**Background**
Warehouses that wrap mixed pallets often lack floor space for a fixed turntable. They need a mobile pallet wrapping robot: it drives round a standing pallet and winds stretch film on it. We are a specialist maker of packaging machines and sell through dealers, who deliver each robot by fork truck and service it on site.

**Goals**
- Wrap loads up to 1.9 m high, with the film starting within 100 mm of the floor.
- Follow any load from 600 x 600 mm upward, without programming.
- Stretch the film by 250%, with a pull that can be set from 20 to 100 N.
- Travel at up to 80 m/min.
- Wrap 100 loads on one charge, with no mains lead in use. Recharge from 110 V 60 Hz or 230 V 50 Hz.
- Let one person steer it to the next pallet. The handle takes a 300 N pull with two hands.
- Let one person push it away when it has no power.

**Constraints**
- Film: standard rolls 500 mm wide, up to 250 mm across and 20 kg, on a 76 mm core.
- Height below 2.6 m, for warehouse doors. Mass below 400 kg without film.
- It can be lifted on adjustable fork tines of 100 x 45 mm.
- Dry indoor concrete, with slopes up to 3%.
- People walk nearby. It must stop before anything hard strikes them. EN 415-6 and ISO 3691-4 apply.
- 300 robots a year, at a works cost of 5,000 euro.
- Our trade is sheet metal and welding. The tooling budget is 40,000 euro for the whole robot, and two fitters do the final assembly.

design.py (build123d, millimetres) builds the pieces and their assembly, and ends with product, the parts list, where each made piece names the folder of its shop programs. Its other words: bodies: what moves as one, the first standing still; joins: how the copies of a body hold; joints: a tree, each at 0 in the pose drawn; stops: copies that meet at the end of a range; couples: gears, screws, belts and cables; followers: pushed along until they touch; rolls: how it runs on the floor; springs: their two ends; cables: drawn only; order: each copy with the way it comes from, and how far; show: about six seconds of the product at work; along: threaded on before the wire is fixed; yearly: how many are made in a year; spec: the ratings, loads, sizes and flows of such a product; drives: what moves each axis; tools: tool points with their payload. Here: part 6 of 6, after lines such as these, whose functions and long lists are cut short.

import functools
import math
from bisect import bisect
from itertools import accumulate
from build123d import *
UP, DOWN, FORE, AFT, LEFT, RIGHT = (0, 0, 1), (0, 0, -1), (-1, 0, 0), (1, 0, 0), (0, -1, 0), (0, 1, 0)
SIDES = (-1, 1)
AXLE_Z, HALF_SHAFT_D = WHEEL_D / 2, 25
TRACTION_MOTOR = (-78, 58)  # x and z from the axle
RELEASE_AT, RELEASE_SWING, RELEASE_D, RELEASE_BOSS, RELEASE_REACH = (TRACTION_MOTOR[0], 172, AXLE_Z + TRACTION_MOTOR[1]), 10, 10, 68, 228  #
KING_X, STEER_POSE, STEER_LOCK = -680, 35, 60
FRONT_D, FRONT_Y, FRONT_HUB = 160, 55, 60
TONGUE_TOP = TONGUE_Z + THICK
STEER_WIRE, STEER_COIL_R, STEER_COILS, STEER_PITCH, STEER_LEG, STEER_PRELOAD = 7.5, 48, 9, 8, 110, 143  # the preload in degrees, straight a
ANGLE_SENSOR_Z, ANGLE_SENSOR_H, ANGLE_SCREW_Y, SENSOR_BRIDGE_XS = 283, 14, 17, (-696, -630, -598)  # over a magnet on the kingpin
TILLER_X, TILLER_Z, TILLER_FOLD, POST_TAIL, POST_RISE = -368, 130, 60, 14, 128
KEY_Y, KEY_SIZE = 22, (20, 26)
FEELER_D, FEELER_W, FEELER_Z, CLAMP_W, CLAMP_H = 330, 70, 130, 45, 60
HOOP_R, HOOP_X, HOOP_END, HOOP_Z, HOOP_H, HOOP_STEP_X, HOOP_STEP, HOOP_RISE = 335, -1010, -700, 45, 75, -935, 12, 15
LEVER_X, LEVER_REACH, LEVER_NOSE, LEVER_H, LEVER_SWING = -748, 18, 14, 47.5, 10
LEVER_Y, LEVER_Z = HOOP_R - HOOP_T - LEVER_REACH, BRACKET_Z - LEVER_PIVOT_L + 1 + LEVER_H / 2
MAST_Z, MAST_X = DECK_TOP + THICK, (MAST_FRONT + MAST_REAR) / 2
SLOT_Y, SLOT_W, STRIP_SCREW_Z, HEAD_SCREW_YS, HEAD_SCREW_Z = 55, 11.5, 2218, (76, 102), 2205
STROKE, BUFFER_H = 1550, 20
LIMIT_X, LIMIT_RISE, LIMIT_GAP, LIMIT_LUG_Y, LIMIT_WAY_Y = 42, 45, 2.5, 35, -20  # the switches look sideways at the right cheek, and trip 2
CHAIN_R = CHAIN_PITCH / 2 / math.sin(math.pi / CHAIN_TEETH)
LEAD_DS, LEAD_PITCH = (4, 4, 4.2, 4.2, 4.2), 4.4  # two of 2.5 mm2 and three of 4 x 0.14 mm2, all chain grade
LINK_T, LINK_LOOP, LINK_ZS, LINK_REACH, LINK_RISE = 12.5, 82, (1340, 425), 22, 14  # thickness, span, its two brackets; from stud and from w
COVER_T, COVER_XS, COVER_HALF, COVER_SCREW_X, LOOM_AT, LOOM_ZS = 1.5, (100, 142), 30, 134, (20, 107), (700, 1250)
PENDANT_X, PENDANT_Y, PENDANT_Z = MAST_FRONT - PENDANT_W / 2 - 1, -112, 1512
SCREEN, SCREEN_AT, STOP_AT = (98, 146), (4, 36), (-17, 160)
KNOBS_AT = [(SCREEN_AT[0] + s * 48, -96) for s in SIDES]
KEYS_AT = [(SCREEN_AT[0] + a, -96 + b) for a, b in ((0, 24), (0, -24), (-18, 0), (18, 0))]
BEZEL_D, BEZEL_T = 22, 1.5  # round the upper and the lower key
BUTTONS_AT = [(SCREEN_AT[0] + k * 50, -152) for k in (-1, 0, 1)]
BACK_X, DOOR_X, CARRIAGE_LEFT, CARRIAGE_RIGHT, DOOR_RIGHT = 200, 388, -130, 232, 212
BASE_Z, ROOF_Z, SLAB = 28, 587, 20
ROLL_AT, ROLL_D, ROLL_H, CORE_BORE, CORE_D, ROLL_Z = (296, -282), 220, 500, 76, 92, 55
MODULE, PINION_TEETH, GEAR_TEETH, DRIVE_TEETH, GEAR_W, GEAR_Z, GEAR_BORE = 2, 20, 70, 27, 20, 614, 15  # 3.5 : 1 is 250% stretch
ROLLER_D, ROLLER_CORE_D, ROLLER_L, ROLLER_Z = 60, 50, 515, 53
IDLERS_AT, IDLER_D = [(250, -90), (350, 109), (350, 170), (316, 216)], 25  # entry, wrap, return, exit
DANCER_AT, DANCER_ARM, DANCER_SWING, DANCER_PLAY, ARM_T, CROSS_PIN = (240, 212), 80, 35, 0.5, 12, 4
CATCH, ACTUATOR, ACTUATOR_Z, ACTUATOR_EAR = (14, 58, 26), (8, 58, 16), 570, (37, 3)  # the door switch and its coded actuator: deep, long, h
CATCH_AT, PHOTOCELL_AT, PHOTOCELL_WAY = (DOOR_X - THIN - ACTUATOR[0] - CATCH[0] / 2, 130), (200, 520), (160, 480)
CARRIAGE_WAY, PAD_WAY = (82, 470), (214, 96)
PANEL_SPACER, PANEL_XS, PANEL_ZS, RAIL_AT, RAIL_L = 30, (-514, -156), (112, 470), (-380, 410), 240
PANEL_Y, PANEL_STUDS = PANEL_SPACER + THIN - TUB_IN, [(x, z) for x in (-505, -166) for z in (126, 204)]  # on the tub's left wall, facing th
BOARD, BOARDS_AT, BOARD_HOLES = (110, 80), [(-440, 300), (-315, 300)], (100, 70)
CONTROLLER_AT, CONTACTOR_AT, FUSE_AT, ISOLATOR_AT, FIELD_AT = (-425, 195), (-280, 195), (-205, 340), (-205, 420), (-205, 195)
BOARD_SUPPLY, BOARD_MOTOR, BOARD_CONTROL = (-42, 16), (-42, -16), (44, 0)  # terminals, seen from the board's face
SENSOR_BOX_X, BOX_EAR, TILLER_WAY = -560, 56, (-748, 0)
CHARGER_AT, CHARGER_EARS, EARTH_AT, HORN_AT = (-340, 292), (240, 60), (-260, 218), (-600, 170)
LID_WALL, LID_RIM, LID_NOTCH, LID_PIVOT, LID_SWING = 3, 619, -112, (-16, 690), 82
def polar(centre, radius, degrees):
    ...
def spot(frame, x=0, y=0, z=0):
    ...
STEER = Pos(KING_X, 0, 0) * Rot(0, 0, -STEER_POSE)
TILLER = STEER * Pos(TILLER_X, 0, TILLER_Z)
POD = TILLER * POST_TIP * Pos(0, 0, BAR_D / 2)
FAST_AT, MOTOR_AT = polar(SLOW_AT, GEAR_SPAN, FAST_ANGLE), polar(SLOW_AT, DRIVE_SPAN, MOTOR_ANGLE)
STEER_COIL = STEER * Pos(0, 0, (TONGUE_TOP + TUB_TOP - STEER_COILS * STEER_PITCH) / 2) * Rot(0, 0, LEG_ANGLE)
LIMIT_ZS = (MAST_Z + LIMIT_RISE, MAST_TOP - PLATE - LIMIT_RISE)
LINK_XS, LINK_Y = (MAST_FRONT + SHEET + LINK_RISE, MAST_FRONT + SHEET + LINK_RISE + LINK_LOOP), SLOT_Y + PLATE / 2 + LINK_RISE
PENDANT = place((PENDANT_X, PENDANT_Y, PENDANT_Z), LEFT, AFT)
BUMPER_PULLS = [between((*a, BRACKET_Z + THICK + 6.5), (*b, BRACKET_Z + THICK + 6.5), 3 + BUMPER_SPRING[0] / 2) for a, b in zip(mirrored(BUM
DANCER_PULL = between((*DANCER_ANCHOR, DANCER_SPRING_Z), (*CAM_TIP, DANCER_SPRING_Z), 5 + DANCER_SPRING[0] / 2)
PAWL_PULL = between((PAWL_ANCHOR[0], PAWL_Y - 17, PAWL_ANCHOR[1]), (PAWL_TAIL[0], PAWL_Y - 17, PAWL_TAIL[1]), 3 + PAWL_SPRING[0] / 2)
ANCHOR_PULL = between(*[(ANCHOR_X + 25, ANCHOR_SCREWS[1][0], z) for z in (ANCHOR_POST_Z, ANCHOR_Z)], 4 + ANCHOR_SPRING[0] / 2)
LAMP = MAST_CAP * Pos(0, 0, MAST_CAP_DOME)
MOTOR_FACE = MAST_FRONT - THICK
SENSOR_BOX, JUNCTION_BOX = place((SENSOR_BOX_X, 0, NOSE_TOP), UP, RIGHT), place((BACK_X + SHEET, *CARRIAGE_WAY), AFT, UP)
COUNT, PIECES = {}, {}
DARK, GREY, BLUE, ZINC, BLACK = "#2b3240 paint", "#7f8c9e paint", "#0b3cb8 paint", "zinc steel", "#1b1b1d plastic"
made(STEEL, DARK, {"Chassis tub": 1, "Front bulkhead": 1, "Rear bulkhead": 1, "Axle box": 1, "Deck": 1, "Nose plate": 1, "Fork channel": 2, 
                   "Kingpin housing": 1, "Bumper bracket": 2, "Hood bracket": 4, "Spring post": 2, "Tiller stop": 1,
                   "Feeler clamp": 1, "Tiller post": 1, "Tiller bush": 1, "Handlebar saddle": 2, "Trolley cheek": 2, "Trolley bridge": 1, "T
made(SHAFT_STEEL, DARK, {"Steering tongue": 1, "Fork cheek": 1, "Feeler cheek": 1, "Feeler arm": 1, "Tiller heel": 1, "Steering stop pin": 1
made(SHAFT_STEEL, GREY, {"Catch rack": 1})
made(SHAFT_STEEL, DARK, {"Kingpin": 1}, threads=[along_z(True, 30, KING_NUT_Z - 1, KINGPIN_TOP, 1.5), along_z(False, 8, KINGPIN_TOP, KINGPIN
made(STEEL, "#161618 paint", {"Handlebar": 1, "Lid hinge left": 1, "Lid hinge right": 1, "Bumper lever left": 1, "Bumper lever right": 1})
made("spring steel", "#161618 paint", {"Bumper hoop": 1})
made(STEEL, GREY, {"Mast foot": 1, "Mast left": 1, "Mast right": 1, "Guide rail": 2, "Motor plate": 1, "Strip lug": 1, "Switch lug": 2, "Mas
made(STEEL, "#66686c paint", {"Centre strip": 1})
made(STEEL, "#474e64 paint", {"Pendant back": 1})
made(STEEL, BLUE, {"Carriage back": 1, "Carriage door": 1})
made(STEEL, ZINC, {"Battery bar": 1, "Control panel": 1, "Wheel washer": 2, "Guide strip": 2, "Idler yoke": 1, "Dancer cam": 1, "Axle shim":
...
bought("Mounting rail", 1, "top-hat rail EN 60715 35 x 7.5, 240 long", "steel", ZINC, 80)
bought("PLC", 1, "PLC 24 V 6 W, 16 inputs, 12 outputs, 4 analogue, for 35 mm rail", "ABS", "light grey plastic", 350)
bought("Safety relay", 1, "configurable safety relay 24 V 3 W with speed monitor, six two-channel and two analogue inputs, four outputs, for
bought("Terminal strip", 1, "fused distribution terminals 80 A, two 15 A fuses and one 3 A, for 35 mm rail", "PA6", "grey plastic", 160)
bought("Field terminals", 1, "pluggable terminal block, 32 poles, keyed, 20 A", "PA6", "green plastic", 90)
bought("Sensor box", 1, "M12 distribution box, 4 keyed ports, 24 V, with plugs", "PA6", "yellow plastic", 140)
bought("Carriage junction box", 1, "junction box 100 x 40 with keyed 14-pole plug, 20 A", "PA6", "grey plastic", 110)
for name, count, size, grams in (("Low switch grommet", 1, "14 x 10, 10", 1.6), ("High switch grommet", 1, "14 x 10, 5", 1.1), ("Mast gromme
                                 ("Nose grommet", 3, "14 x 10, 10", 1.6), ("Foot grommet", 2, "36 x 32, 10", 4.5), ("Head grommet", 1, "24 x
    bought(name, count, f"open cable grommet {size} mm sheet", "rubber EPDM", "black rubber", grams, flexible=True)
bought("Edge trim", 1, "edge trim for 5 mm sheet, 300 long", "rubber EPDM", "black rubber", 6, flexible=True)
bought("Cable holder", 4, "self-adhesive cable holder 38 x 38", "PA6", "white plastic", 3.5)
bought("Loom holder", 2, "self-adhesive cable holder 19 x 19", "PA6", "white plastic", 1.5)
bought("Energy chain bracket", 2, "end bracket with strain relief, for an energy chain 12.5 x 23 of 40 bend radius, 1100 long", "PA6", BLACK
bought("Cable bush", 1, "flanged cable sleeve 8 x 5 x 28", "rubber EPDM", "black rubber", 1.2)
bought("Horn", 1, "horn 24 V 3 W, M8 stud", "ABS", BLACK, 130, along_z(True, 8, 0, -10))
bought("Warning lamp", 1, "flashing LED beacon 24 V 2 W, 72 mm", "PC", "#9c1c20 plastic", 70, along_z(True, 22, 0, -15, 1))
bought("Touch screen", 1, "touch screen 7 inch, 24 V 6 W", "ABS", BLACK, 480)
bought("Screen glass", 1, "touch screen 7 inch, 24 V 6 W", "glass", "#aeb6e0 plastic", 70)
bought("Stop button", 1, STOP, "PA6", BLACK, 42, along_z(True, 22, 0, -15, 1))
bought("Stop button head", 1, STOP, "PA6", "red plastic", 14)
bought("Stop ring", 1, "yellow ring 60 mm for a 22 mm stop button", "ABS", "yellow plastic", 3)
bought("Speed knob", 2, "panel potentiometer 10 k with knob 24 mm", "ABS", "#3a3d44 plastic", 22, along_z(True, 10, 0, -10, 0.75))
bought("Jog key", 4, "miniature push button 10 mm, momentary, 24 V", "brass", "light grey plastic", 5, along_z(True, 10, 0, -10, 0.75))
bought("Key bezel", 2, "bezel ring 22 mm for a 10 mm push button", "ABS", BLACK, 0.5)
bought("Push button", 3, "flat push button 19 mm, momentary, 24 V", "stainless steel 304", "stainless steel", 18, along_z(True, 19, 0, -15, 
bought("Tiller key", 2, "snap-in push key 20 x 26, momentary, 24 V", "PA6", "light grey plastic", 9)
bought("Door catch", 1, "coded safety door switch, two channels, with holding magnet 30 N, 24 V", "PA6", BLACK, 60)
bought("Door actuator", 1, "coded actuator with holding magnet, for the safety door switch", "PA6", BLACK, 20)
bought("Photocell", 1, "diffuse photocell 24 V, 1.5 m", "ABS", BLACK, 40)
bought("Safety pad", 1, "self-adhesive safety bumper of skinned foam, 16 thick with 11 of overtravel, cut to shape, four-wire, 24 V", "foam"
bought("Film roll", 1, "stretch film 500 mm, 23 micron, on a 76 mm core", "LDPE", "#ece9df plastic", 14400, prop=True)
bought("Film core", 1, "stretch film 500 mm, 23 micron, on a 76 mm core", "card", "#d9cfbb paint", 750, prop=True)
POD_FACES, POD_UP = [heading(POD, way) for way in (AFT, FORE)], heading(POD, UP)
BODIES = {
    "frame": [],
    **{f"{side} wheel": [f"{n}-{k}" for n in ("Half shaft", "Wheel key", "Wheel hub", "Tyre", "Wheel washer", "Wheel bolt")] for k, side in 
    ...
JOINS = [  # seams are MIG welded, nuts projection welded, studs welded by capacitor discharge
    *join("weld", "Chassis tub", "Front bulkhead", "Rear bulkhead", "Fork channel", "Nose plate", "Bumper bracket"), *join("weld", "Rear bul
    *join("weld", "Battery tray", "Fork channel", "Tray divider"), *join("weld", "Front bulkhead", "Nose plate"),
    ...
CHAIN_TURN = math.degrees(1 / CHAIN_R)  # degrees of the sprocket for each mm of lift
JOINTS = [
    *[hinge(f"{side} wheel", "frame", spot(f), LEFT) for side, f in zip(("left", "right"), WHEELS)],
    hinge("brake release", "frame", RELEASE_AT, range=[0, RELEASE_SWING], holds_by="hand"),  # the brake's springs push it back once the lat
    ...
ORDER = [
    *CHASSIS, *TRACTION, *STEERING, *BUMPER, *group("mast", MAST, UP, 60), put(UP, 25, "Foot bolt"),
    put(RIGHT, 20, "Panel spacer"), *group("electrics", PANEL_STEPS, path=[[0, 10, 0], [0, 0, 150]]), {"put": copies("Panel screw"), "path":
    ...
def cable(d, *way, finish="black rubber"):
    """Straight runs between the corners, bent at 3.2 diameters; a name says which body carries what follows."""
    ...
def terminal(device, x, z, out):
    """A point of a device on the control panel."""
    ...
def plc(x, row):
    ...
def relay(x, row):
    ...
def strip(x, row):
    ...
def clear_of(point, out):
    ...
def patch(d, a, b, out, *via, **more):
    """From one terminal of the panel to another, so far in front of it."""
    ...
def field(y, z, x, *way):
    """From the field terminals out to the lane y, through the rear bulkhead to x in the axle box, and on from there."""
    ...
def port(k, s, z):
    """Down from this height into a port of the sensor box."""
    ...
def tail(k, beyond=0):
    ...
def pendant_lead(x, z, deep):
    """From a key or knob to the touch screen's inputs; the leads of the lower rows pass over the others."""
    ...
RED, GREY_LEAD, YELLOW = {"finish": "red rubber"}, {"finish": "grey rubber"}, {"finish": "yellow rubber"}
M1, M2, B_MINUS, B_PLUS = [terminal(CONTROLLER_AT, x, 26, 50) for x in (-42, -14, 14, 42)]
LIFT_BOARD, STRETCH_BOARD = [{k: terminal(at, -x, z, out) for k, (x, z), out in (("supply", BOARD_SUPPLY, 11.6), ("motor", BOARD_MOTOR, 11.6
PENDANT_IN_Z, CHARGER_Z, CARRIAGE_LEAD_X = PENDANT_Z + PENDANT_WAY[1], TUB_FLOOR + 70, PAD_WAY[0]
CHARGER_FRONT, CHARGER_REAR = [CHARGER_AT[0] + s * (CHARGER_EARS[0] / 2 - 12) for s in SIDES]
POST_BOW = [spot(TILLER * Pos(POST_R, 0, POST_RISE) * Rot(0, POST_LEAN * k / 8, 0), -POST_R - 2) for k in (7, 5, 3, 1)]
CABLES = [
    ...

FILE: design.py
    patch(4, relay(-12, -1), terminal(BOARDS_AT[0], -BOARD_CONTROL[0], -8, 20), 100, **YELLOW), patch(4, relay(-4, -1), terminal(CONTROLLER_AT, 0, -28, 50), 104, **YELLOW),
    patch(7, strip(-6, -1), LIFT_BOARD["supply"], 54, (-322, 340, 54)), patch(7, strip(24, -1), STRETCH_BOARD["supply"], 52),
    patch(5, plc(-38, -1), LIFT_BOARD["control"], 64, **GREY_LEAD), patch(5, plc(42, -1), STRETCH_BOARD["control"], 65, **GREY_LEAD),
    patch(5, plc(-22, -1), terminal(CONTROLLER_AT, -27, -28, 50), 90, **GREY_LEAD),
    patch(6, terminal(CONTROLLER_AT, 20, -28, 50), terminal(FIELD_AT, -12, -28, 36), 74, **GREY_LEAD),
    patch(10, terminal(FIELD_AT, -12, -7, 36), plc(10, -1), 120, (-280, 335, 120), **GREY_LEAD),
    cable(6, terminal(FIELD_AT, -12, 13, 36), terminal(FIELD_AT, -12, 13, 106), clear_of(relay(12, -1), 106), relay(12, -1), **YELLOW),
    patch(8, terminal(FIELD_AT, -12, 33, 36), STRETCH_BOARD["motor"], 72),
    # traction motor, brake and encoder
    cable(7, M1, clear_of(M1, 78), (M1[0], PANEL_Y + 78, 133), (-126, PANEL_Y + 78, 133), (-126, 100, 114), (TRACTION_MOTOR[0] - 20, 100, 114), **RED),
    cable(7, M2, clear_of(M2, 76), (M2[0], PANEL_Y + 76, 145), (-136, PANEL_Y + 76, 145), (-136, 120, 114), (TRACTION_MOTOR[0] - 20, 120, 114)),
    cable(6, *field(-232, 175, 88, (88, 80, 175), (88, 130, 205), (88, 230, 205)), *[(TRACTION_MOTOR[0], y, AXLE_Z + TRACTION_MOTOR[1]) for y in (230, 202)]),
    # lift motor, encoder and limits
    cable(8, LIFT_BOARD["motor"], clear_of(LIFT_BOARD["motor"], 129), terminal(BOARDS_AT[0], 42, 220, 129), (MOTOR_FACE - 46, PANEL_Y + 129, 520), (MOTOR_FACE - 46, -6, 520)),
    cable(5, (MOTOR_FACE - 46, 10, 571), (MOTOR_FACE - 46, -200, 571), (plc(0, 1)[0], PANEL_Y + 68, 520), clear_of(plc(0, 1), 68), plc(0, 1), **GREY_LEAD),
    cable(4, *field(-248, 196, LIMIT_X, (LIMIT_X, LIMIT_WAY_Y, 196)), (LIMIT_X, LIMIT_WAY_Y, LIMIT_ZS[0]), tail(2), **GREY_LEAD),
    cable(4, *field(-244, 234.5, 6, (6, -83, 234.5)), (6, -83, 290), (6, -104, 390), (-2, -106, 450), (-2, -106, 2080), (-7, -78, 2180), (-7, -78, 2262),
          (LIMIT_X, LIMIT_WAY_Y, 2262), (LIMIT_X, LIMIT_WAY_Y, LIMIT_ZS[1]), tail(3), **GREY_LEAD),
    # beacon and pendant
    cable(4, *field(-232, 234.5, -18, (-18, -94, 234.5)), (-18, -94, 290), (-28, -106, 400), (-28, -106, 2080), (-16, -84, 2180), (-16, -84, 2254), (MAST_X, 0, 2254), spot(LAMP, z=-22), **GREY_LEAD),
    cable(8, *field(-248, 221, -2, (-2, -92.5, 221)), (-2, -92.5, PENDANT_IN_Z), (PENDANT_X + SCREEN_AT[0] + SCREEN[0] / 2 + 8, -92.5, PENDANT_IN_Z), **GREY_LEAD),
    cable(5, *field(-232, 228, -11, (-11, -85.3, 228)), (-11, -85.3, PENDANT_IN_Z), (PENDANT_X + 70, -85.3, PENDANT_IN_Z),
          *[spot(PENDANT, *p) for p in ((70, 10, -38), (40, 70, -38), (40, STOP_AT[1], -38), (STOP_AT[0] + 11, STOP_AT[1], -38))], **YELLOW),
    *[pendant_lead(*p, deep) for points, deep in ((KEYS_AT[:2], 20 - BEZEL_T), (KEYS_AT[2:], 20), (KNOBS_AT, 22), (BUTTONS_AT, 32)) for p in points],
    # carriage: the loom up to the fixed bracket, the energy chain (drawn round, simplified), and its five leads on to the plug
    cable(11, *field(-232, 210, 14, (14, 20, 210)), (2, 90, 210), (2, 90, 300), (*LOOM_AT, 440), (*LOOM_AT, LINK_ZS[0] + 70), (LINK_XS[0], LINK_Y, LINK_ZS[0] + 70), (LINK_XS[0], LINK_Y, LINK_ZS[0] - 15)),
    cable(LINK_T, *[(LINK_XS[0], LINK_Y, z) for z in (LINK_ZS[0] - 15, LINK_ZS[1] - 60)], "lift", *[(LINK_XS[1], LINK_Y, z) for z in (LINK_ZS[1] - 60, LINK_ZS[1] - 15)], finish=BLACK),
    *[cable(d, "lift", (LINK_XS[1] - LEAD_PITCH * k, LINK_Y, LINK_ZS[1] - 15), *[(x, y, CARRIAGE_WAY[1] + LEAD_PITCH * k) for x, y in (
        (LINK_XS[1] - LEAD_PITCH * k, LINK_Y), (72, LINK_Y), (92, SLOT_Y), (148, SLOT_Y), (176, CARRIAGE_WAY[0]), (BACK_X - 9, CARRIAGE_WAY[0]))]) for k, d in enumerate(LEAD_DS, -2)],
    cable(8, "lift", (CARRIAGE_LEAD_X + 4, 72, 520), (CARRIAGE_LEAD_X + 4, 72, 564), (*polar(MOTOR_AT, 38, 162), 564)),
    cable(4, "lift", (*PAD_WAY, 420), (*PAD_WAY, BASE_Z), **YELLOW),
    cable(4, "lift", (CARRIAGE_LEAD_X, 102, PHOTOCELL_WAY[1]), (CARRIAGE_LEAD_X + 3, *PHOTOCELL_WAY), (182, *PHOTOCELL_WAY), (BACK_X - 7, PHOTOCELL_AT[0], 470), (BACK_X - 7, PHOTOCELL_AT[0], 498), **GREY_LEAD),
    cable(4, "lift", tail(4), tail(4, 16), (255, 190, 545), (CARRIAGE_LEAD_X, 178, 545), (CARRIAGE_LEAD_X, 97, 562), (CARRIAGE_LEAD_X, 97, 520), **GREY_LEAD),
    cable(4, "lift", (CATCH_AT[0] - CATCH[0] / 2, 140, 578), (322, 140, 578), (310, 85, 578), (CARRIAGE_LEAD_X + 6, 85, 578), (CARRIAGE_LEAD_X + 6, 85, 520), **YELLOW),
    # nose and tiller
    cable(8, spot(SENSOR_BOX, -50, 0, 13), spot(SENSOR_BOX, -220, 0, 13), (-530, PANEL_Y + 74, RAIL_AT[1] + 37), clear_of(plc(-40, 1), 74), plc(-40, 1), **GREY_LEAD),
    cable(4, tail(0), tail(0, 140), (-524, PANEL_Y + 110, relay(0, 1)[2]), clear_of(relay(-4, 1), 110), relay(-4, 1), **YELLOW),
    cable(4, tail(1), tail(1, 95), (-524, 200, 250), (-524, PANEL_Y + 120, 250), (-524, PANEL_Y + 120, relay(0, 1)[2]), clear_of(relay(4, 1), 120), relay(4, 1), **YELLOW),
    cable(4, (KING_X, -ANGLE_SCREW_Y - 7, 290), (KING_X, -60, 290), *port(-1, 1, 290), **GREY_LEAD),
    cable(4, (HORN_AT[0], HORN_AT[1] - 35, 248), (HORN_AT[0], 100, 248), (HORN_AT[0], 100, 300), *port(-1, -1, 300), **GREY_LEAD),
    cable(4, (CHARGER_FRONT, CHARGER_AT[1], CHARGER_Z), (-490, CHARGER_AT[1], CHARGER_Z), (-490, CHARGER_AT[1], 285), *port(1, -1, 285), **GREY_LEAD),
    cable(3, "tiller", *[spot(POD, -6, s * (KEY_Y - KEY_SIZE[1] / 2 + 0.2), 30) for s in SIDES]),
    cable(3, "tiller", *[spot(POD, *p) for p in ((0, KEY_Y - KEY_SIZE[1] / 2 + 0.2, 30), (0, -1, 30))], *POST_BOW, spot(TILLER, 10.3, 15, 70), spot(TILLER, 10.3, 15, -30),
          "steering", *[spot(STEER, x, y, z) for x, y, z in ((TILLER_X + 33, 15, TILLER_Z - 30), (TILLER_X + 33, 15, TONGUE_TOP + 2), (TILLER_X + 80, 15, TONGUE_TOP + 2), (-200, 28, TONGUE_TOP + 2), (-95, 28, TONGUE_TOP + 2), (-68, 0, TONGUE_TOP + 2), (-68, 0, 160))],
          "frame", (TILLER_WAY[0] - 14, 22, 175), (*TILLER_WAY, 195), (*TILLER_WAY, 250), (-720, 70, 250), (-640, 50, 285), *port(1, 1, 285)),
]
WHEEL_SPEED = round(math.degrees(80000 / 60 / AXLE_Z))  # 80 m/min


def wrapping(travel):
    """What turns while the robot travels so far and pays out as much stretched film."""
    fed = travel * PINION_TEETH / GEAR_TEETH
    turn = lambda d, length=travel: round(math.degrees(2 * length / d))
    return {"roll": travel, "front left wheel": turn(FRONT_D), "front right wheel": turn(FRONT_D), "feeler": turn(FEELER_D), "stretch drive": -turn(ROLLER_D, travel * PINION_TEETH / DRIVE_TEETH),
            "film roll": turn(ROLL_D, fed), "entry idler": -turn(IDLER_D, fed),
            "wrap idler": turn(IDLER_D), "dancer roller": -turn(IDLER_D), "return idler": turn(IDLER_D), "exit idler": -turn(IDLER_D)}


product = {
    "name": "Mobile pallet wrapping robot",
    "yearly": 300,

    "pieces": PIECES,
    "bodies": BODIES,
    "joins": JOINS,
    "joints": JOINTS,
    "stops": [{"joint": joint, "at": value, "between": [a, b]} for joint, value, a, b in (
        ("steering", STEER_POSE - STEER_LOCK, "Stop sleeve-1", "Nose plate-1"), ("steering", STEER_POSE + STEER_LOCK, "Stop sleeve-1", "Nose plate-1"),
        ("tiller", 0, "Tiller post-1", "Tiller stop-1"), ("tiller", TILLER_FOLD, "Tiller heel-1", "Steering tongue-1"),
        *[(f"{side} bumper lever", swing, f"Lever post-{k}", f"Bumper bracket-{k}") for k, side in ((1, "left"), (2, "right")) for swing in (0, LEVER_SWING)],
        ("lift", 0, "Trolley cheek-1", "Lift buffer-1"), ("lift", STROKE, "Trolley cheek-1", "Lift buffer-3"),
        ("dancer", 0, "Dancer cam-1", "Dancer stop-1"), ("dancer", DANCER_SWING, "Dancer cam-1", "Dancer stop-2"),
        ("door", 0, "Door actuator-1", "Door catch-1"), ("lid", 0, "Lid buffer-1", "Hood-1"), ("lid", LID_SWING, "Lid-1", "Pendant back-1"),
        ("brake release", RELEASE_SWING, "Brake lever-1", "Axle box-1"), ("chain anchor", 0, "Attachment screw-1", "Trolley bridge-1"))],
    "couples": [
        {"follows": "lift sprocket", "drive": "lift", "ratio": CHAIN_TURN, "between": ["Lift sprocket-1", "Attachment link-1"], "belt": "Lift chain-1"},
        {"follows": "top idler", "drive": "lift sprocket", "between": ["Idler sprocket-1", "Lift sprocket-1"], "belt": "Lift chain-1"},
        {"follows": "slow roller", "drive": "stretch drive", "ratio": -DRIVE_TEETH / GEAR_TEETH, "between": ["Stretch gear-1", "Motor pinion-1"]},
        {"follows": "fast roller", "drive": "slow roller", "ratio": -GEAR_TEETH / PINION_TEETH, "between": ["Stretch pinion-1", "Stretch gear-1"]},
    ],
    "followers": [{"joint": "fall catch", "between": ["Pawl shoe-1", "Catch finger-1"], "toward": 1}, {"joint": "brake latch", "between": ["Brake latch-1", "Brake lever-1"], "toward": 1}],
    "springs": [{"copy": copy, "from": [a, ends[0]], "to": [b, ends[1]]} for copy, a, b, ends in (
        ("Steering spring-1", "frame", "steering", [spot(STEER_COIL, s * STEER_LEG, -STEER_COIL_R, z) for s, z in ((-1, STEER_COILS * STEER_PITCH), (1, 0))]),
        ("Dancer spring-1", "lift", "dancer", DANCER_PULL), ("Pawl spring-1", "lift", "fall catch", PAWL_PULL), ("Anchor spring-1", "lift", "chain anchor", ANCHOR_PULL),
        ("Bumper hoop-1", "left bumper lever", "right bumper lever", [[HOOP_END, s * HOOP_R, LEVER_Z] for s in SIDES]),  # it bends as a leaf between the two levers
        *[(f"Bumper spring-{k}", "frame", f"{side} bumper lever", pull) for k, (side, pull) in enumerate(zip(("left", "right"), BUMPER_PULLS), 1)])],
    "rolls": {"along": list(FORE), "wheels": [["left wheel", "Tyre-1"], ["right wheel", "Tyre-2"]]},
    "drives": [
        # one motor and one brake serve both wheels through the differential; each wheel is listed with half the torque
        # the peaks are what the current limits leave
        *[{"joint": f"{side} wheel", "by": ["Transaxle-1", f"Half shaft-{k}"], "rated": 20, "peak": 38, "speed": WHEEL_SPEED, "brake": True} for k, side in ((1, "left"), (2, "right"))],
        # the lift has no brake of its own: its worm locks itself
        {"joint": "lift", "by": ["Lift motor-1", "Lift motor shaft-1"], "rated": round(30000 / CHAIN_R), "peak": round(45000 / CHAIN_R), "speed": 83, "brake": True},
        {"joint": "stretch drive", "by": ["Stretch motor-1", "Stretch motor shaft-1"], "rated": 7, "peak": 8.7, "speed": 1920},
    ],
    "tools": [{"on": "Roll spindle-1", "at": [*ROLL_AT, ROLL_Z + ROLL_H / 2], "payload_kg": 20}],
    "cables": CABLES,
    "order": ORDER,
    "show": [
        {"move": {"steering": STEER_POSE - 5, "dancer": 20}, "seconds": 1},
        {"move": {**wrapping(900), "lift": STROKE}, "seconds": 3, "steady": True},
        {"move": {**wrapping(1100), "steering": STEER_POSE - 40, "dancer": 30}, "seconds": 0.8, "steady": True},
        {"move": {**wrapping(1700), "lift": 300, "steering": STEER_POSE - 5, "dancer": 15}, "seconds": 2.2, "steady": True},
    ],
    "spec": {"grams": 330000, "volts": 24, "watts": 1000,
             "loads": [{"on": "Film idler-4", "newtons": 100, "way": list(RIGHT), "at": [*IDLERS_AT[3], ROLL_Z + ROLL_H / 2]},  # the film's pull
                       {"on": "Handlebar-1", "newtons": 300, "way": POD_FACES[0], "at": spot(POD)}]},  # two hands
}
